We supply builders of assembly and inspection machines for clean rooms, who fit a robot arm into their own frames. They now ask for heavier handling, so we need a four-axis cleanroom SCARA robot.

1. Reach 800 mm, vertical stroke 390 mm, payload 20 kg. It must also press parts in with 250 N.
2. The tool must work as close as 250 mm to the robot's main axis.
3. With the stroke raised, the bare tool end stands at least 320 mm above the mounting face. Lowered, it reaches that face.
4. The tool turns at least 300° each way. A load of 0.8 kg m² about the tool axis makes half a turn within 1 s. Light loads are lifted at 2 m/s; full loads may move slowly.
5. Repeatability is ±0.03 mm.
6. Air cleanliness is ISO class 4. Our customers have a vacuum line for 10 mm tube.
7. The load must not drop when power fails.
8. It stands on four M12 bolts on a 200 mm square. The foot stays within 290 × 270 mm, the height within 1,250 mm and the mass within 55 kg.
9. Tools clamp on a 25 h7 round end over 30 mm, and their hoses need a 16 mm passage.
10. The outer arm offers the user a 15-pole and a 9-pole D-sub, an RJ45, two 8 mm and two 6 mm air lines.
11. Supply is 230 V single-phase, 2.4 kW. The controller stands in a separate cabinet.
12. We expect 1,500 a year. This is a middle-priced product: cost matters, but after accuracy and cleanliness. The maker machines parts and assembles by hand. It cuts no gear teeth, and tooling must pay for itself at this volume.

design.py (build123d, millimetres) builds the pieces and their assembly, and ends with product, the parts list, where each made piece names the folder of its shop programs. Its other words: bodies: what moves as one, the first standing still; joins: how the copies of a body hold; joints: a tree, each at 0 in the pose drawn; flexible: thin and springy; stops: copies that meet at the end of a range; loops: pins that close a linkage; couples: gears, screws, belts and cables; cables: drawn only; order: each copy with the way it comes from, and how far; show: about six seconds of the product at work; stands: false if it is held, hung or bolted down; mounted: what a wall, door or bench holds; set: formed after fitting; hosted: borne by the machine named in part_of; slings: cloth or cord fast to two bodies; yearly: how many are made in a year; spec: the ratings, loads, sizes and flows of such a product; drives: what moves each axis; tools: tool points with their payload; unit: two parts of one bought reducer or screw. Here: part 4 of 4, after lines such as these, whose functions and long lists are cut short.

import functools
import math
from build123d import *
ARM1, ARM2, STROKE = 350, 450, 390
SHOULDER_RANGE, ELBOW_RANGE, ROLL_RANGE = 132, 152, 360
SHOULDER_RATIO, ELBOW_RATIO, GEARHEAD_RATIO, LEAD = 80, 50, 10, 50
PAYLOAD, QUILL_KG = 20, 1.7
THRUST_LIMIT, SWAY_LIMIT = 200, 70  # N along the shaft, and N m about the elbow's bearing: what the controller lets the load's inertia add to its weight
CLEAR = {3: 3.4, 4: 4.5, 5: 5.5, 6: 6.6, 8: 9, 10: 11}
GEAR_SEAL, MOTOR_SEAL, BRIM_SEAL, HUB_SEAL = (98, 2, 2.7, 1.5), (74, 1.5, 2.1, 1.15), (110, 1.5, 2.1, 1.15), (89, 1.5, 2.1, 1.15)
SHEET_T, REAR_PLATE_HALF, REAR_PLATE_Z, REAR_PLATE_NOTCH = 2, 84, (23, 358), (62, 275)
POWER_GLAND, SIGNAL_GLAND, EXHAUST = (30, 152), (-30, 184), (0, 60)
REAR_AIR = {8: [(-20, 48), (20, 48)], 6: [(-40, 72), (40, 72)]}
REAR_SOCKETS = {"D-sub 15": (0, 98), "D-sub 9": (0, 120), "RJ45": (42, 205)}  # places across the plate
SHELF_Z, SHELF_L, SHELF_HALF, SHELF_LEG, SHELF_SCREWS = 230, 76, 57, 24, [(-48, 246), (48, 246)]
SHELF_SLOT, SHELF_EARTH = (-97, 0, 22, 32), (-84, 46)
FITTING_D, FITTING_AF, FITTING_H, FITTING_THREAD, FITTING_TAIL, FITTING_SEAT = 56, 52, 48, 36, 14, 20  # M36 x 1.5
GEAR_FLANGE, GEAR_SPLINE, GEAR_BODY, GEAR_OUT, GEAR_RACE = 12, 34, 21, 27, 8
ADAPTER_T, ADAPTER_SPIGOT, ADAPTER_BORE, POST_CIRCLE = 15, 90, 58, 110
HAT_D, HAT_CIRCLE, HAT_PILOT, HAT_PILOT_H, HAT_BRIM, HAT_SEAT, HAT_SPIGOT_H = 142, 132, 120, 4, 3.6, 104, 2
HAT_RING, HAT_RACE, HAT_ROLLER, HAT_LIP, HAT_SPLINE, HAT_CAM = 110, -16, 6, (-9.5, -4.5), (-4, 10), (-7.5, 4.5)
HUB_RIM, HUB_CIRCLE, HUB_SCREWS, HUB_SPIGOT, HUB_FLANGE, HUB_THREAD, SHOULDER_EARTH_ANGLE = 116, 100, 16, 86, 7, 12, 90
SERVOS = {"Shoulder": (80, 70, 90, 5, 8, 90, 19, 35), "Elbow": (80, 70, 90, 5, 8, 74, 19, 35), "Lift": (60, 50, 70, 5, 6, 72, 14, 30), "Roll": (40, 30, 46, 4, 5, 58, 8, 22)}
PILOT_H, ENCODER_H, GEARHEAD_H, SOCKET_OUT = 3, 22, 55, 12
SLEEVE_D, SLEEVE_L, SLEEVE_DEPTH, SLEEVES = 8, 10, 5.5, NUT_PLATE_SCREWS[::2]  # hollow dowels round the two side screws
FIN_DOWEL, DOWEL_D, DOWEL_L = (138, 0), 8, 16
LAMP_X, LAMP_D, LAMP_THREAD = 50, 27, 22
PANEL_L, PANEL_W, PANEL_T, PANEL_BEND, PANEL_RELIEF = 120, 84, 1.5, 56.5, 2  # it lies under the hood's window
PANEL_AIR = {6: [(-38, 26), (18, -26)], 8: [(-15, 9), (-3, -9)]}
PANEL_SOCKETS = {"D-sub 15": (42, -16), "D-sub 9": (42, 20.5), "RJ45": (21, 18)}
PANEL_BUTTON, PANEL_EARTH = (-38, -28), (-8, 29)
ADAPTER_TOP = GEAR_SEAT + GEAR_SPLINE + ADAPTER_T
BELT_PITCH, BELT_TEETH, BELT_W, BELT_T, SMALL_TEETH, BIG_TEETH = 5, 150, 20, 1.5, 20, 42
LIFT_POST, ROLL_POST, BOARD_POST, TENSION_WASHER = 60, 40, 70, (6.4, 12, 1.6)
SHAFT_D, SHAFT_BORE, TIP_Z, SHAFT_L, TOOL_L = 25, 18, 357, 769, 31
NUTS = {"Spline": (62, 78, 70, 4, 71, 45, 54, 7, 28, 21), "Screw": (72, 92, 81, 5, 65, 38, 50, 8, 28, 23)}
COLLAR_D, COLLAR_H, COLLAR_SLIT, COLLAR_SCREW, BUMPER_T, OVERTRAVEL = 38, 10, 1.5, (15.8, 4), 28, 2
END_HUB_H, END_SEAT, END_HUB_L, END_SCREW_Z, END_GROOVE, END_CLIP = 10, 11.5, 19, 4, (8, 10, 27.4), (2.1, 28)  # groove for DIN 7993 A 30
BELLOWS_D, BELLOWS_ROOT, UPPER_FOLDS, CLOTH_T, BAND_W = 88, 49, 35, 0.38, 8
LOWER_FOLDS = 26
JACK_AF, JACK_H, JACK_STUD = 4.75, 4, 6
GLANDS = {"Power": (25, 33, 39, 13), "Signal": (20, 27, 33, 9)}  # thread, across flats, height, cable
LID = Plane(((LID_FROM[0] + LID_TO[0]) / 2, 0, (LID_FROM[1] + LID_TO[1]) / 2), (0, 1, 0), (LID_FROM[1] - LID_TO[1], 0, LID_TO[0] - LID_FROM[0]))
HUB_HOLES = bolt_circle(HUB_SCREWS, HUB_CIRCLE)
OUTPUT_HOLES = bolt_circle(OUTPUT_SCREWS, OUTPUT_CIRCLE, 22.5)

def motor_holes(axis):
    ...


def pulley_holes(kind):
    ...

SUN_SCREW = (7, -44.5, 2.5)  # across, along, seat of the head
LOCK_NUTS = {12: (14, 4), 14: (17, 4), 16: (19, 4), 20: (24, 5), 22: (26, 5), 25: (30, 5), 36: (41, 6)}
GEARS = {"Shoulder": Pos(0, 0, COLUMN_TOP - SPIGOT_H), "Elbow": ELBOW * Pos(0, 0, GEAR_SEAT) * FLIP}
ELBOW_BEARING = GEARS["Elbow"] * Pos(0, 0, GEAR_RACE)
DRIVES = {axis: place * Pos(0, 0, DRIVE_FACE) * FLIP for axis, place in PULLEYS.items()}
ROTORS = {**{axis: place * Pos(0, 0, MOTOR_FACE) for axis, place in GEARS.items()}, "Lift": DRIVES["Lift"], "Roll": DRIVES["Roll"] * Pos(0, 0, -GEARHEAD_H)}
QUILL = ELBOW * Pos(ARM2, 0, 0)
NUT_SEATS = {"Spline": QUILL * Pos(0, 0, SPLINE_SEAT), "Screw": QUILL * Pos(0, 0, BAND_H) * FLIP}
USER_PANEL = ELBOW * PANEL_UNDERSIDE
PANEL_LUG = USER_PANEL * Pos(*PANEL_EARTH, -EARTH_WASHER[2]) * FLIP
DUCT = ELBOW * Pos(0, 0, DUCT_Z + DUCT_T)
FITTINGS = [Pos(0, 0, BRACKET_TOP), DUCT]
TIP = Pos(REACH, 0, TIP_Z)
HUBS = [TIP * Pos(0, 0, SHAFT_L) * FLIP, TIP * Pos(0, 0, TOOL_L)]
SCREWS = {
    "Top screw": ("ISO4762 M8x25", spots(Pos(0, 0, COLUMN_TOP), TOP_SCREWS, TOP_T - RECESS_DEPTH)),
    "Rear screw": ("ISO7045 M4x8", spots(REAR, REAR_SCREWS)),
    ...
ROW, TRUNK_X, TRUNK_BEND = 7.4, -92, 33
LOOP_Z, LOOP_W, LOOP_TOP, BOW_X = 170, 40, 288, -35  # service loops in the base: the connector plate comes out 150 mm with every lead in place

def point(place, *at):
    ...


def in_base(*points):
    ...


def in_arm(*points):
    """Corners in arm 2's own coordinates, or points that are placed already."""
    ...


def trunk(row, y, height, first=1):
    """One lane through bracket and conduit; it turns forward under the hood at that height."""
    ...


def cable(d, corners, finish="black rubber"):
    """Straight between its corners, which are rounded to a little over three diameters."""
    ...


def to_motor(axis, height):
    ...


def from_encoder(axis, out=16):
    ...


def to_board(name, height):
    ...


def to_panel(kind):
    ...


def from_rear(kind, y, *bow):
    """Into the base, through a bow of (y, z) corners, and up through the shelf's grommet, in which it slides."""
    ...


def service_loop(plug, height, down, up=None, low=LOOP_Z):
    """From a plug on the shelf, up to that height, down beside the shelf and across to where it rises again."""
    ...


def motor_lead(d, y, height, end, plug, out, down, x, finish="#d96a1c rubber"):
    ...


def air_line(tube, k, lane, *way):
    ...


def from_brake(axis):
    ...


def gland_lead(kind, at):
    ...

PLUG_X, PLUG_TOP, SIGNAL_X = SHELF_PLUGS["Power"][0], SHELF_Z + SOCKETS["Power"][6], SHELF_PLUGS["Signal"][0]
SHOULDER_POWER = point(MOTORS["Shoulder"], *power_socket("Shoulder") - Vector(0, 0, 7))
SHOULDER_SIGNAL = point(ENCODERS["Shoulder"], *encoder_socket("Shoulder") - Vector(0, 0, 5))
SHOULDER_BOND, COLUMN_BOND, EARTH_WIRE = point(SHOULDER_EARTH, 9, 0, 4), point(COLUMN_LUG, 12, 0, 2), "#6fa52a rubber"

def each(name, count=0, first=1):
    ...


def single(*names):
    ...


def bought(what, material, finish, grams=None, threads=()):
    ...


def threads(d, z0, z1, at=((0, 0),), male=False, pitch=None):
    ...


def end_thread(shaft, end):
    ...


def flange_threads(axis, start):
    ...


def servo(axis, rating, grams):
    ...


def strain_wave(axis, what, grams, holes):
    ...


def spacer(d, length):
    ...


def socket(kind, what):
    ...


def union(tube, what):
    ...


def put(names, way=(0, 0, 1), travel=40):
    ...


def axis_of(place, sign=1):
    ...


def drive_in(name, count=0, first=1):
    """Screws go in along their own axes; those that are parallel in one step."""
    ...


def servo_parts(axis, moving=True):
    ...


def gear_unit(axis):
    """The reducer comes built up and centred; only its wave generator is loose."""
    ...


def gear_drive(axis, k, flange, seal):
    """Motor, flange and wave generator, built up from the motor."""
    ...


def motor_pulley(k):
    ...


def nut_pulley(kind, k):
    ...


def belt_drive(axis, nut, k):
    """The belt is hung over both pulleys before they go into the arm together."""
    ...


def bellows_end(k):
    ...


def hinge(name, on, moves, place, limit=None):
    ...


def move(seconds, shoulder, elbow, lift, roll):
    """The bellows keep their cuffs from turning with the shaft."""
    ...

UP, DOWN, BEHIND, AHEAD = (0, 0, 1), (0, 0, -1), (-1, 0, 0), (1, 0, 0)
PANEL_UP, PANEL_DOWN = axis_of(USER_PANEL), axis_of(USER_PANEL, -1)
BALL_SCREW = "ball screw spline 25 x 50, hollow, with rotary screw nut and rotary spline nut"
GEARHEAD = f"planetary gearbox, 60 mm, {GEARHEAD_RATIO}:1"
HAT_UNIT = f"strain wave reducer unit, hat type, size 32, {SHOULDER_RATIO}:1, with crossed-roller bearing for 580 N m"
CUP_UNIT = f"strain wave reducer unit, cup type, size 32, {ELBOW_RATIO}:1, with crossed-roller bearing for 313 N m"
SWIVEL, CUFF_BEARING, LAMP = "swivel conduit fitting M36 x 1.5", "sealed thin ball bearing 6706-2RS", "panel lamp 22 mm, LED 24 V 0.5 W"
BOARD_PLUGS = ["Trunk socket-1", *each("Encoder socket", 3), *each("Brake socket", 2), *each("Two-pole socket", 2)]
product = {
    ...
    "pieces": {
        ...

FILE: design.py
        **servo("Shoulder", "750 W", (720, 1000, 600, 90)), **servo("Elbow", "520 W", (620, 750, 480, 90)), **servo("Lift", "360 W", (330, 450, 330, 70, 400)),
        **servo("Roll", "150 W", (130, 160, 110, 40, 170)),
        **strain_wave("Shoulder", HAT_UNIT, (1150, 14, 650, 230, 380, 420),
                      {"circular spline": threads(6, HAT_SPLINE[1], HAT_SPLINE[1] - HUB_THREAD, HUB_HOLES), "bearing ring": flange_threads("Shoulder", HAT_BRIM - GEAR_SPLINE)}),
        **strain_wave("Elbow", CUP_UNIT, (950, 14, 750, 150, 1050, 350),
                      {"output flange": threads(10, GEAR_OUT, GEAR_OUT - 19, OUTPUT_HOLES), "circular spline": flange_threads("Elbow", -GEAR_SPLINE)}),
        "Elbow joint seal": bought(CUP_UNIT, "rubber NBR", "black rubber", 1),
        "Gearhead": bought(GEARHEAD, "steel", "aluminium", 520, threads(5, 0, -10, motor_holes("Lift")) + threads(4, -GEARHEAD_H, 9 - GEARHEAD_H, motor_holes("Roll"))),
        "Planet carrier": bought(GEARHEAD, "steel", "steel", 200, end_thread(*SERVOS["Lift"][6:])),
        "Sun gear": bought(GEARHEAD, "steel", "steel", 40, [{"male": False, "d": 3, "pitch": 0.5, "from": [SUN_SCREW[0], 0.5, SUN_SCREW[1]],
                                                             "to": [SUN_SCREW[0], 7, SUN_SCREW[1]]}]),
        "Shaft": bought(BALL_SCREW, "steel", "steel", 1370),
        **{f"{kind} nut": bought(BALL_SCREW, "steel", "steel", grams, threads(6, NUTS[kind][9], NUTS[kind][9] - 13, pulley_holes(kind)))
           for kind, grams in (("Spline", 650), ("Screw", 560))},
        **{f"{kind} nut ring": bought(BALL_SCREW, "steel", "steel", grams) for kind, grams in (("Spline", 270), ("Screw", 620))},
        **{f"{kind} nut bearing": bought(BALL_SCREW, "steel", "steel", 30) for kind in NUTS},
        "Belt": bought(f"toothed belt AT5-{BELT_TEETH * BELT_PITCH}, {BELT_W} wide, high-power grade with steel cords", "rubber", "black rubber", 52),
        "Generator key": bought("parallel key DIN 6885 A 6x6x20", "steel", "steel"),
        "Pulley key": bought("parallel key DIN 6885 A 5x5x20", "steel", "steel"),
        "Gear O-ring": {"bought": f"ORING {GEAR_SEAL[0]}x{GEAR_SEAL[1]}"},
        "Motor O-ring": {"bought": f"ORING {MOTOR_SEAL[0]}x{MOTOR_SEAL[1]}"},
        "Brim O-ring": {"bought": f"ORING {BRIM_SEAL[0]}x{BRIM_SEAL[1]}"},
        "Spline O-ring": {"bought": f"ORING {HUB_SEAL[0]}x{HUB_SEAL[1]}"},
        "Collar circlip": {**bought("circlip DIN 471 25 x 1.2", "spring steel", "blackened steel"), "flexible": True},
        "Nut plate dowel": bought(f"hollow dowel {SLEEVE_D} m6 x {SLEEVE_L}, bore {CLEAR[5]}", "steel", "steel"),
        "Ribbed plate dowel": {"bought": f"ISO2338 {DOWEL_D}x{DOWEL_L}"},
        "Jack post": bought("D-sub jack post, 4-40 UNC, with an M3 stud", "brass", "nickel", threads=threads(3, 0, -JACK_STUD, male=True)),
        "Hub O-ring": {"bought": f"ORING {SHAFT_D}x1.5"},
        "Cuff bearing inner": bought(CUFF_BEARING, "steel", "steel", 4),
        "Cuff bearing outer": bought(CUFF_BEARING, "steel", "steel", 5),
        "Retaining ring": {**bought("round wire snap ring DIN 7993 A 30", "spring steel", "blackened steel"), "flexible": True},
        "Upper bellows": bought(f"round bellows of coated fabric, 49 / 88, {UPPER_FOLDS} folds, cuffs 47 and 42", "fabric", "#7b7c6c rubber", 110),
        "Lower bellows": bought(f"round bellows of coated fabric, 49 / 88, {LOWER_FOLDS} folds, cuffs 57 and 42", "fabric", "#6b6c60 rubber", 85),
        **{name: bought(f"worm-drive hose clamp {size}, 8 wide", "stainless steel 304", "steel")
           for name, size in (("Hood clamp", "40-60"), ("Blue cover clamp", "50-70"), ("Cuff clamp", "32-50"))},
        "Conduit": bought("corrugated polyamide conduit, 39 / 31", "PA6", "#141414 plastic", 200),
        "Conduit fitting": bought(SWIVEL, "PA6", "#303030 plastic", 60, threads(FITTING_THREAD, 0, -FITTING_TAIL, male=True, pitch=1.5)),
        "Conduit swivel": bought(SWIVEL, "PA6", "#303030 plastic", 15),
        **{f"{kind} gland": bought(f"cable gland M{size[0]} x 1.5", "PA6", "#141414 plastic", threads=threads(size[0], 0, -11, male=True, pitch=1.5))
           for kind, size in GLANDS.items()},
        **{f"Lock nut M{d}": bought(f"lock nut M{d} x {1.5 if d > 16 else 1}", "brass", "nickel", threads=threads(d, 0, height, pitch=1.5 if d > 16 else 1))
           for d, (_, height) in LOCK_NUTS.items()},
        **{f"Air union {tube}": union(tube, f"push-in bulkhead union for {tube} mm tube") for tube in REAR_AIR},
        **{f"Air elbow {tube}": union(tube, f"push-in bulkhead elbow for {tube} mm tube") for tube in PANEL_AIR},
        "Exhaust port": union(10, "push-in bulkhead union for a 10 mm vacuum line"),
        "D-sub 15": socket("D-sub 15", "D-sub socket, 15 poles"),
        "D-sub 9": socket("D-sub 9", "D-sub socket, 9 poles"),
        "RJ45": socket("RJ45", "RJ45 panel coupler, Cat 5e"),
        "Power connector": socket("Power", "keyed panel connector with plug, 20 poles, 250 V 15 A"),
        "Signal connector": socket("Signal", "keyed panel connector with plug, 18 poles, 50 V 3 A"),
        "Trunk socket": bought("JST PH connector, 12 poles, 2 A", "PA6", "white plastic"),
        "Encoder socket": bought("JST PH connector, 5 poles, 2 A", "PA6", "white plastic"),
        "Brake socket": bought("JST PH connector, 3 poles, 2 A", "PA6", "white plastic"),
        "Two-pole socket": bought("JST PH connector, 2 poles, 2 A", "PA6", "white plastic"),
        "Harness tie": bought("cable tie 8 wide with an adhesive mount", "PA6", "white plastic"),
        "Trunk tie": bought("cable tie 8 wide on an angle mount", "PA6", "white plastic"),
        "Shelf grommet": bought("edge grommet for 2 mm sheet", "rubber", "black rubber"),
        "Earth lug": bought("ring terminal for the earth wire", "copper", "tin"),
        "Earth washer": bought("serrated lock washer DIN 6798 A 4.3", "spring steel", "zinc steel"),
        "Lamp": bought(LAMP, "PC", "chrome", 22, threads(LAMP_THREAD, 0, -12, male=True, pitch=1.5)),
        "Lamp lens": bought(LAMP, "PC", "#d9581c plastic", 4),
        "Brake release button": bought("push button switch 12 mm, 24 V 2 A", "stainless steel 304", "steel", 10, threads(12, 0, -10, male=True, pitch=1)),
        "Roll post": spacer(6, ROLL_POST), "Board post": spacer(4, BOARD_POST), "Panel post": spacer(4, BOARD_POST),
        "Table bolt": {**bought("foot bolt M12 with a 24 mm socket head", "steel", "#5c5c5c paint"), "hosted": True},
        **{name: {"bought": "ISO4032 M4"} for name in ("Shelf nut", "Tie nut", "Panel earth nut")},
        "Panel nut": {"bought": "CLINCH M3"}, "Tension washer": {"bought": "ISO7089 M6"},
        **{name: {"bought": standard, **({"finish": "blackened steel"} if name in ("Top screw", "Stop bolt", "Cap screw") else {})} for name, (standard, _) in SCREWS.items()},
    },
    "bodies": {
        "base": single("Base"),
        "shoulder rotor": single("Shoulder rotor", "Shoulder wave generator", "Shoulder generator screw", "Generator key", "Generator washer"),
        "arm 1": [*single("Arm 1", "Shoulder cover", "Elbow cover", "Shoulder output flange", "Shoulder circular spline", "Shoulder hub", "Spline O-ring",
                          "Elbow output flange", "Elbow flexspline"), *each("End cap", 2), *each("Clamp ring", 2),
                  *(c for name in ("Shoulder hub screw", "Shoulder output screw", "Elbow output screw", "Stop bolt", "Cap screw", "Shoulder cover screw", "Elbow cover screw")
                    for c in each(name))],
        "conduit": [*single("Conduit"), *each("Conduit swivel", 2)],
        "arm 2": [*single("Arm 2", "Ribbed plate", "Hood", "Hood tab", "User panel", "Blue cover", "Duct plate", "Lamp", "Lamp lens", "Lock nut M22", "Lock nut M36",
                          "Brake release button", "Gyro board", "Trunk socket", "Elbow bearing ring", "Elbow lip seal", "Elbow joint seal", "Elbow circular spline",
                          "Motor flange", "Gear O-ring", "Lift plate", "Drive plate", "Gearhead", "Spline nut ring", "Screw nut ring", "Nut plate", "Trunk tie", "Tie nut",
                          "Ribbed plate dowel", "Panel earth nut", "Spline nut bearing", "Screw nut bearing", "Upper bellows", "Lower bellows", "Hood clamp",
                          "Blue cover clamp"),
                  *(c for axis in ("Elbow", "Lift", "Roll") for c in servo_parts(axis, moving=False)),
                  *(f"{name}-2" for name in ("Motor O-ring", "Conduit fitting", "Earth lug", *PANEL_SOCKETS)),
                  *each("Cushion", 2, 3), "Earth lug-5", "Earth washer-2", *each("Jack post", 4, 5), *each("Lock nut M14", 2, 3), *each("Lock nut M12", 3, 3),
                  *(c for name, count in (("Air elbow 6", 2), ("Air elbow 8", 2), ("Panel nut", 4), ("Panel post", 2), ("Duct post", 4), ("Board post", 4),
                                          ("Encoder socket", 3), ("Brake socket", 2), ("Two-pole socket", 2), ("Lift post", 3), ("Roll post", 3), ("Nut plate dowel", 2),
                                          ("Tension washer", 6), ("Belt", 2)) for c in each(name, count)),
                  *(c for name in ("Elbow gear screw", "Elbow flange screw", "Elbow motor screw", "Ribbed plate screw", "Spline ring screw", "Screw ring screw",
                                   "Nut plate screw", "Lift motor screw", "Lift tension screw", "Gearhead screw", "Roll motor screw", "Tension screw", "Board screw",
                                   "Tab screw", "Arm earth screw", "Duct screw", "Hood screw", "Roof screw", "Tail screw", "Panel screw", "Panel socket screw",
                                   "Panel earth screw", "Panel foot screw", "Blue cover screw")
                    for c in each(name))],
        "elbow rotor": [*single("Elbow rotor", "Elbow wave generator", "Elbow generator screw"), "Generator key-2", "Generator washer-2"],
        "spline nut": [*single("Spline nut", "Spline pulley"), *each("Spline pulley screw"), *each("Nut pulley cheek", 2)],
        "shaft": [*single("Shaft"), *each("Collar screw"), *each("Hub set screw"),
                  *(c for name in ("Bumper", "Stop collar", "Collar circlip", "Bellows hub", "Hub O-ring", "Cuff bearing inner", "Retaining ring") for c in each(name, 2))],
        "screw nut": [*single("Screw nut", "Screw pulley"), *each("Screw pulley screw"), *each("Nut pulley cheek", 2, 3)],
        "lift rotor": [*single("Lift rotor", "Motor pulley", "Pulley key", "Pulley washer", "Pulley end screw"), *each("Pulley cheek", 2)],
        "roll pulley": ["Planet carrier-1", "Motor pulley-2", "Pulley key-2", "Pulley washer-2", "Pulley end screw-2", *each("Pulley cheek", 2, 3)],
        "roll rotor": single("Roll rotor", "Sun gear", "Collet screw"),
        **{name: [f"{piece}-{k}" for piece in ("Cuff ring", "Cuff bearing outer", "Cuff clamp")] for k, name in ((1, "upper cuff"), (2, "lower cuff"))},
    },
    "joins": [
        *([f"Cushion-{k}", "Top plate-1" if k < 3 else "Ribbed plate-1", "glue"] for k in range(1, 5)),
        *([f"Pulley cheek-{k}", f"Motor pulley-{(k + 1) // 2}", "stake"] for k in range(1, 5)),
        *([f"Nut pulley cheek-{k}", "Spline pulley-1" if k < 3 else "Screw pulley-1", "stake"] for k in range(1, 5)),
        *(join for k in (1, 2) for join in (
            [f"Conduit swivel-{k}", "Conduit-1", "snap"], [f"Stop collar-{k}", "Shaft-1", "clamp"], [f"Bumper-{k}", f"Stop collar-{k}", "glue"],
            [f"Cuff bearing inner-{k}", f"Bellows hub-{k}", "press"], [f"Cuff bearing outer-{k}", f"Cuff ring-{k}", "press"])),
        ["Hood clamp-1", "Upper bellows-1", "clamp"], ["Blue cover clamp-1", "Lower bellows-1", "clamp"], *([f"Cuff clamp-{k}", f"Cuff ring-{k}", "clamp"] for k in (1, 2)),
        ["Sun gear-1", "Roll rotor-1", "clamp"], ["Lamp lens-1", "Lamp-1", "press"], ["Shelf grommet-1", "Connector shelf-1", "snap"],
        *([tie, "Bracket-1", "glue"] for tie in each("Harness tie", 2)),
        *([nut, "User panel-1", "press"] for nut in each("Panel nut", 4)),
        *([copy, "Gyro board-1", "solder"] for copy in BOARD_PLUGS),
        *([dowel, "Arm 2-1", "press"] for dowel in ("Ribbed plate dowel-1", *each("Nut plate dowel", 2))),
    ],
    "joints": [
        # The controller ends these ranges and brakes the arms before them. The stop bolts meet their cushions 1 degree further on, and nothing else meets before those are flat.
        hinge("shoulder", "base", "arm 1", GEARS["Shoulder"] * Pos(0, 0, HAT_RACE), SHOULDER_RANGE),
        hinge("elbow", "arm 1", "arm 2", ELBOW_BEARING, ELBOW_RANGE),
        hinge("roll", "arm 2", "spline nut", NUT_SEATS["Spline"], ROLL_RANGE),
        # The working stroke ends short of both bumpers.
        {"name": "lift", "type": "slide", "on": "spline nut", "moves": "shaft", "at": list(QUILL.position), "axis": [0, 0, 1], "range": [-STROKE - OVERTRAVEL, OVERTRAVEL]},
        hinge("shoulder rotor", "base", "shoulder rotor", ROTORS["Shoulder"]),
        hinge("elbow rotor", "arm 2", "elbow rotor", ROTORS["Elbow"]),
        hinge("screw nut", "arm 2", "screw nut", NUT_SEATS["Screw"]),
        hinge("lift rotor", "arm 2", "lift rotor", ROTORS["Lift"]),
        hinge("roll pulley", "arm 2", "roll pulley", DRIVES["Roll"]),
        hinge("roll rotor", "arm 2", "roll rotor", ROTORS["Roll"]),
        hinge("conduit swivel", "base", "conduit", FITTINGS[0] * Pos(0, 0, 30)),
        hinge("upper cuff", "shaft", "upper cuff", HUBS[0] * Pos(0, 0, END_SEAT + 2)),
        hinge("lower cuff", "shaft", "lower cuff", HUBS[1] * Pos(0, 0, END_SEAT + 2)),
    ],
    "loops": [{"between": ["conduit", "arm 2"], "at": list(point(DUCT, 0, 0, 30)), "axis": [0, 0, 1]}],
    "stops": [{"joint": "lift", "at": -STROKE - OVERTRAVEL, "between": ["Bumper-1", "Screw nut-1"]},
              {"joint": "lift", "at": OVERTRAVEL, "between": ["Bumper-2", "Spline nut-1"]}],
    "couples": [
        {"follows": "shoulder rotor", "drive": "shoulder", "ratio": SHOULDER_RATIO + 1, "between": single("Shoulder wave generator", "Shoulder circular spline"), "unit": True},
        {"follows": "elbow rotor", "drive": "elbow", "ratio": ELBOW_RATIO, "between": single("Elbow wave generator", "Elbow flexspline"), "unit": True},
        {"follows": "screw nut", "drive": "lift", "ratio": -360 / LEAD, "between": single("Screw nut", "Shaft"), "unit": True},
        {"follows": "lift rotor", "drive": "screw nut", "between": single("Motor pulley", "Screw pulley"), "belt": "Belt-1"},
        {"follows": "roll pulley", "drive": "roll", "between": ["Motor pulley-2", "Spline pulley-1"], "belt": "Belt-2"},
        {"follows": "roll rotor", "drive": "roll pulley", "ratio": GEARHEAD_RATIO, "between": single("Sun gear", "Planet carrier"), "unit": True},
    ],
    "slings": [["Upper bellows-1", "arm 2", "upper cuff"], ["Lower bellows-1", "arm 2", "lower cuff"]],
    # Rated motor torques are 2.39, 1.66, 1.15 and 0.48 N m; strain-wave gears pass 80% of them, belts, screw and gearhead 90%.
    # Peaks are three times that, but the controller holds the shoulder to its reducer's 395 N m, and the roll to 630 N in its belt,
    #   whose nine teeth in mesh bear 790 N at rest and 670 N at full speed.
    # It also sets ramps, speeds and current limits by the payload and the stroke, so that THRUST_LIMIT and SWAY_LIMIT hold, and stops if the load draws more.
    #   With 20 kg the lift is held to 480 N and 9 m/s2. Across the shaft, centrifugal part included, the tool gets 24 m/s2 when raised and 6 m/s2 at full stroke.
    "drives": [
        {"joint": "shoulder", "by": single("Shoulder stator", "Shoulder rotor"), "rated": 150, "peak": 395, "speed": 375, "brake": False},
        {"joint": "elbow", "by": single("Elbow stator", "Elbow rotor"), "rated": 66, "peak": 198, "speed": 600, "brake": False},
        {"joint": "lift", "by": single("Lift stator", "Lift rotor"), "rated": 270, "peak": 810, "speed": 2300, "brake": True, "with": "roll"},
        {"joint": "roll", "by": single("Roll stator", "Roll rotor"), "rated": 9, "peak": 21, "speed": 1400, "brake": True},
    ],
    "tools": [{"on": "Shaft-1", "at": list(TIP.position), "payload_kg": PAYLOAD}],
    # The controller (200 to 240 V, 2.4 kVA) stands in its own cabinet, with the mains breaker and each motor's current and overload limits.
    #   Its two-channel stop circuit brakes the four drives, cuts them and shorts their windings. One channel opens the brakes' plus leads, the other their return,
    #   so no single short, earth fault or stuck button keeps a brake open; the 24 V stays on for the encoders.
    # Motor rail, 200 V three-phase from the four servo drives, by the power gland and the 15 A power connector:
    #   shoulder 4.1 A (12 A peak), elbow 3.2 A (10 A), lift 2.3 A (7 A), roll 1.3 A (4 A), each on its own orange lead with an earth core.
    #   Green earth wires go to the shelf, the column, both motor flanges and the user panel, each under a screw of its own, on bare metal or a serrated washer.
    #   Bracket, top plate and arm 2 are bonded through their bolted joint faces, which are masked from paint and anodising.
    #   Serrated washers under the shelf's two screws bond the connector plate to the shelf, and under all four of its screws the lid to the bracket's bare threads.
    # 24 V, 1.2 A, by the signal gland and the signal connector: the trunk lead takes it to the gyro board, which serves the lift brake (0.42 A),
    #   the roll brake (0.26 A) and the lamp. Each brake has its own switched plus lead, a three-pole plug that fits nowhere else, and a 33 V clamp that closes it in 20 ms.
    #   The release button feeds both through diodes, and works only while the controller's release mode closes their return.
    # 5 V, 0.5 A, from the board's converter: elbow, lift and roll encoders, polled on one RS-485 pair at 4 Mbit/s, all three in 53 us.
    #   The gyro has a pair of its own, at 1 Mbit/s. In the trunk lead each pair lies in its own foil shield, apart from the six cores of supply, brakes and lamp.
    #   An SM712 TVS array at the trunk socket guards the gyro's transceiver.
    #   The shields have their own poles, run on in the encoder leads, and are earthed at the controller and by a board post at arm 2.
    #   The shoulder encoder has 5 V and its own shielded pair from the controller.
    # The exhaust port draws on base, bracket, conduit, hood and both bellows, which are one room.
    "cables": [
        gland_lead("Power", POWER_GLAND),
        gland_lead("Signal", SIGNAL_GLAND),
        cable(6, service_loop((PLUG_X, -19), 264, (-62, -66), tuple(SHOULDER_POWER)[:2], 140) + in_base(SHOULDER_POWER), "#d96a1c rubber"),
        cable(4, service_loop((SIGNAL_X + 3, -43), 258, (-74, -64), tuple(SHOULDER_SIGNAL)[:2], 160) + in_base(SHOULDER_SIGNAL)),
        cable(3, in_base((PLUG_X - 5, 20, PLUG_TOP), (PLUG_X - 5, 20, 255), (SHELF_EARTH[0] + 9, SHELF_EARTH[1], 255), (SHELF_EARTH[0] + 9, SHELF_EARTH[1], SHELF_Z + SHEET_T + 4)),
              EARTH_WIRE),
        cable(3, service_loop((PLUG_X + 4, 20), 255, (-58, SHOULDER_BOND.Y), tuple(SHOULDER_BOND)[:2]) + in_base(SHOULDER_BOND), EARTH_WIRE),
        cable(3, service_loop((PLUG_X - 5, 15), 262, (-84, 66), (-110, 66))
              + in_base((-110, 66, 324), (-110, COLUMN_BOND.Y, 324), (COLUMN_BOND.X, COLUMN_BOND.Y, 324), COLUMN_BOND), EARTH_WIRE),
        motor_lead(5, -9, 198, to_motor("Roll", 198), (PLUG_X, -11), 272, (-50, -57), -72),
        motor_lead(6, -3.2, 168, to_motor("Elbow", 168), (PLUG_X + 3, -3.5), 278, (-40, -49), -63),
        motor_lead(6, 3.2, 182, to_motor("Lift", 182), (PLUG_X + 3, 3.5), 274, (-40, 49), -63),
        motor_lead(4, 9.5, 192, in_arm((30, 30, 192), (64, 36, 170), (64, 36, 130), (64, 0, 95), (64, 0, ADAPTER_TOP + 4)), (PLUG_X + 1, 11), 266, (-50, 57), -72, EARTH_WIRE),
        cable(3, in_arm(*(point(PANEL_LUG, 9, 0, z) for z in (4, 24)), (300, -4, 130), (262, -2, 158), (92, 0, 158), (92, 4, ADAPTER_TOP + 2),
                        (POST_CIRCLE / 2 + 12, 0, ADAPTER_TOP + 2)), EARTH_WIRE),
        cable(6, service_loop((SIGNAL_X - 2, -28), 266, (-80, -73), (-118, -64)) + in_base((-118, -64, 282), (TRUNK_X - ROW, -9.3, 282)) + trunk(-1, -9.3, 220, 2)
              + in_arm((85, 25, 220), (205, 25, 220), (245, 27, 134)) + to_board("Trunk", 134)),
        cable(6, from_rear("D-sub 15", -3.2, (-62, 98), (-62, 168)) + trunk(-1, -3.2, 220) + in_arm((85, 32, 220), (208, 32, 220), (250, 32, 170)) + to_panel("D-sub 15"),
              "grey rubber"),
        cable(5, from_rear("D-sub 9", 3.2, (-48, 120), (-48, 154)) + trunk(-1, 3.2, 220) + in_arm((85, 39, 220), (208, 39, 220), (250, 39, 170), (290, 40, 160))
              + to_panel("D-sub 9"), "grey rubber"),
        cable(5, from_rear("RJ45", 9, (REAR_SOCKETS["RJ45"][0], LOOP_Z)) + trunk(-1, 9, 220) + in_arm((85, 46, 220), (208, 46, 220), (250, 46, 178)) + to_panel("RJ45"),
              "#2f7fd0 rubber"),
        air_line(6, 0, -11.4, (110, -7, 209), (190, -7, 207), (235, -19, 203), (266, -20, 203)),
        air_line(8, 0, -4.2, (110, 1, 209), (192, 1, 209), (236, -9, 211)),
        air_line(8, 1, 4.2, (70, 8, 209), (120, 9.5, 214), (205, 9.5, 214)),
        air_line(6, 1, 11.4, (70, 15.5, 209), (120, 17, 214), (212, 17, 214)),
        cable(4, from_encoder("Elbow", 26) + in_arm((105, -5, 133)) + to_board("Elbow encoder", 133)),
        cable(4, from_encoder("Lift") + in_arm((215, 16, 114)) + to_board("Lift encoder", 114)),
        cable(4, from_encoder("Roll") + in_arm((210, -38, 114)) + to_board("Roll encoder", 114)),
        cable(3, from_brake("Lift") + in_arm((212, 48, 106), (263.5, 48, 106)) + to_board("Lift brake", 106)),
        cable(3, from_brake("Roll") + in_arm((200, -22, 124), (265, -8, 124)) + to_board("Roll brake", 108)),
        cable(3, in_arm((LAMP_X, -8, 243), (LAMP_X, -20, 243), (96, -20, 226), (96, -20, 160), (120, -5, 145), (215, -4, 145)) + to_board("Lamp", 125)),
        cable(3, in_arm(*(point(USER_PANEL, *PANEL_BUTTON, PANEL_T - z) for z in (16, 50))) + to_board("Button", 120)),
    ],
    "order": [
        put("Base-1"), put(each("Table bolt", 4), UP, 60), put("Earth washer-1", BEHIND), put("Earth lug-4", BEHIND), *drive_in("Column earth screw"),
        gear_drive("Shoulder", 1, "Shoulder flange-1", "Brim O-ring-1"),
        {"group": "shoulder unit", "steps": [put(gear_unit("Shoulder")), put("Top plate-1", UP, 60), *drive_in("Shoulder gear screw"),
                                             put("@Shoulder drive", DOWN, 70), *drive_in("Shoulder flange screw"),
                                             put("Spline O-ring-1"), put("Shoulder hub-1"), *drive_in("Shoulder hub screw"),
                                             put("Earth lug-3", DOWN, 130), *drive_in("Shoulder earth screw"), put("Cushion-1", (1, 1, 0), 20),
                                             put("Cushion-2", (1, -1, 0), 20)]},
        put("@shoulder unit", UP, 220), *drive_in("Top screw"),
        {"group": "first arm", "steps": [put("Arm 1-1"), *drive_in("Stop bolt")]}, put("@first arm"), put("Clamp ring-1", UP, 100), *drive_in("Shoulder output screw"),
        gear_drive("Elbow", 2, "Motor flange-1", "Gear O-ring-1"),
        {"group": "roll drive", "steps": [put(single("Gearhead", "Planet carrier", "Sun gear")), put(servo_parts("Roll")), put(each("Roll motor screw"), UP, 130),
                                          put("Collet screw-1", axis_of(SCREWS["Collet screw"][1][0]), 40), put("Drive plate-1", DOWN, 50),
                                          *drive_in("Gearhead screw"), *motor_pulley(2)]},
        {"group": "lift drive", "steps": [put(servo_parts("Lift")), *motor_pulley(1), put("Lift plate-1", DOWN, 50), put(each("Lift motor screw"), UP, 130)]},
        nut_pulley("Spline", 1), nut_pulley("Screw", 2),
        # Each nut comes on a sleeve that keeps its balls in, and is fitted with it; the shaft's grooved top end then pushes both sleeves out from below.
        {"group": "screw nut", "steps": [put("Nut plate-1"), put(single("Screw nut", "Screw nut bearing", "Screw nut ring"), DOWN, 60), *drive_in("Screw ring screw"),
                                         put("@Screw pulley", DOWN), *drive_in("Screw pulley screw")]},
        belt_drive("roll", "@Spline pulley", 2), belt_drive("lift", "@screw nut", 1),
        {"group": "second arm", "steps": [
            put("Arm 2-1"), put("Ribbed plate dowel-1", DOWN, 20), put(each("Nut plate dowel", 2), UP, 20),
            put([*gear_unit("Elbow"), "Elbow joint seal-1"], UP, 120), *drive_in("Elbow gear screw"), put("@Elbow drive", UP, 80), *drive_in("Elbow flange screw"),
            put("Ribbed plate-1", DOWN), *drive_in("Ribbed plate screw"), put("Cushion-3", (0, 1, 0), 20), put("Cushion-4", (0, -1, 0), 20),
            put(single("Spline nut", "Spline nut bearing", "Spline nut ring"), UP, 130), *drive_in("Spline ring screw"),
            put([*each("Lift post", 3), *each("Roll post", 3), *each("Board post", 4), *each("Panel post", 2)], UP, 100),
            put("@roll belt drive", UP, 80), *drive_in("Spline pulley screw"), put(each("Tension washer", 3, 4)), *drive_in("Tension screw"),
            put("@lift belt drive", UP, 100), *drive_in("Nut plate screw"), put("Shaft-1", DOWN, 690),
            put(each("Tension washer", 3)), *drive_in("Lift tension screw"),
            put("Bumper-1", UP, 130), put("Stop collar-1", UP, 130), put("Collar circlip-1", UP, 130),
            put("Bumper-2", DOWN, 120), put("Stop collar-2", DOWN, 120), put("Collar circlip-2", DOWN, 120), *drive_in("Collar screw")]},
        put("@second arm"), put("Clamp ring-2", DOWN, 100), *drive_in("Elbow output screw"),
        {"group": "board", "steps": [put("Gyro board-1"), put(BOARD_PLUGS)]}, put("@board"),

        *drive_in("Board screw"),
        put(["Hood tab-1", "Earth lug-2"], UP, 130), *drive_in("Tab screw"), *drive_in("Arm earth screw"), put(each("Duct post", 4), UP, 60),
        {"group": "duct", "steps": [put("Duct plate-1"), put(["Conduit fitting-2", "Conduit swivel-2"]), put("Lock nut M36-1", DOWN), put(single("Lamp", "Lamp lens")),
                                    put("Lock nut M22-1", DOWN), put("Trunk tie-1", DOWN), *drive_in("Duct screw", 1, 5), put("Tie nut-1", DOWN, 15)]},
        put("@duct"), *drive_in("Duct screw", 4),
        {"group": "panel", "steps": [put("User panel-1"), put(each("Panel nut", 4), PANEL_DOWN, 5),
                                     put([f"{kind}-2" for kind in PANEL_SOCKETS], PANEL_DOWN), *drive_in("Panel socket screw"),
                                     put(each("Jack post", 4, 5), PANEL_UP, 15), *drive_in("Panel earth screw"), put("Earth washer-2", PANEL_DOWN, 15),
                                     put("Earth lug-5", PANEL_DOWN, 15), put("Panel earth nut-1", PANEL_DOWN, 15),
                                     put([*each("Air elbow 6", 2), *each("Air elbow 8", 2), "Brake release button-1"], PANEL_UP),
                                     put([*each("Lock nut M14", 2, 3), *each("Lock nut M12", 3, 3)], PANEL_DOWN)]},
        put("@panel"), *drive_in("Panel foot screw"),
        # The harness is plugged to motors, board and panel now, all in the open, and its tails stand up through the fitting.
        #   Hood and conduit go over them, and the base's plugs are loaded last. No line is fast to the hood.
        put("Hood-1", UP, 570), *drive_in("Hood screw"), *drive_in("Panel screw"), *drive_in("Roof screw"), *drive_in("Tail screw"),
        put("Blue cover-1", DOWN, 140), *drive_in("Blue cover screw"),
        put("Upper bellows-1", UP, 480), put("Hood clamp-1", UP, 480), *bellows_end(1), put("Lower bellows-1", DOWN, 110), put("Blue cover clamp-1", DOWN, 110),
        *bellows_end(2),
        put("Shoulder cover-1", UP, 20), *drive_in("Shoulder cover screw"), put("Elbow cover-1", DOWN), *drive_in("Elbow cover screw"),
        put("End cap-1", BEHIND), put("End cap-2", AHEAD), *drive_in("Cap screw"),
        put("Bracket-1", BEHIND, 200), *drive_in("Bracket screw"), put(each("Harness tie", 2), BEHIND, 60), put(["Conduit fitting-1", "Conduit swivel-1"]),
        put("Conduit-1", UP, 40),
        {"group": "rear plate", "steps": [
            put("Connector plate-1"), put([*single("Power gland", "Signal gland", "Exhaust port"), *each("Air union 6", 2), *each("Air union 8", 2)], BEHIND),
            put([*single("Lock nut M25", "Lock nut M20", "Lock nut M16"), *each("Lock nut M14", 2), *each("Lock nut M12", 2)], AHEAD), put(single(*REAR_SOCKETS), AHEAD),
            *drive_in("Rear socket screw"), put(each("Jack post", 4), BEHIND, 15),
            put("Connector shelf-1", AHEAD), put("Shelf grommet-1", UP, 15), put(each("Earth washer", 2, 3), BEHIND, 15), *drive_in("Shelf screw"),
            put(each("Shelf nut", 2), AHEAD, 15),
            put(single("Power connector", "Signal connector"), DOWN, 20),
            *drive_in("Shelf socket screw"),
            put("Earth lug-1"), *drive_in("Base earth screw"), put("Shelf nut-3", DOWN, 15)]},
        put("Rear gasket-1", BEHIND), put("@rear plate", BEHIND, 100), *drive_in("Rear screw"),
        put("Bracket cover-1", BEHIND, 60), *drive_in("Cover back screw"), *drive_in("Cover top screw"),
        put("Lid gasket-1", axis_of(LID.location)), put("Bracket lid-1", axis_of(LID.location)), put(each("Earth washer", 4, 5), axis_of(LID.location), 15),
        *drive_in("Lid screw"),
    ],
    "show": [move(1.3, -70, 105, 0, 0), move(0.7, -70, 105, -300, 0), move(0.7, -70, 105, 0, 0), move(1.6, 75, -110, 0, 360), move(0.7, 75, -110, -340, 360),
             move(0.6, 75, -110, 0, 360), move(1, 0, 0, 0, 0)],
    "stands": False,
    "mounted": ["Base-1", *each("Table bolt", 4)],
    # Loads at the tool: pressing a part in, the fastest lift, and the fastest swing with the shaft raised.
    "spec": {"grams": 48000, "volts": 230, "watts": 2400,
             "loads": [{"on": "Shaft-1", "newtons": round(newtons), "way": list(way), "at": list(TIP.position)}
                       for newtons, way in ((250, UP), (PAYLOAD * (9.81 + THRUST_LIMIT / (PAYLOAD + QUILL_KG)), DOWN),
                                            (1000 * SWAY_LIMIT / (ELBOW_BEARING.position.Z - TIP_Z), AHEAD))]},
}
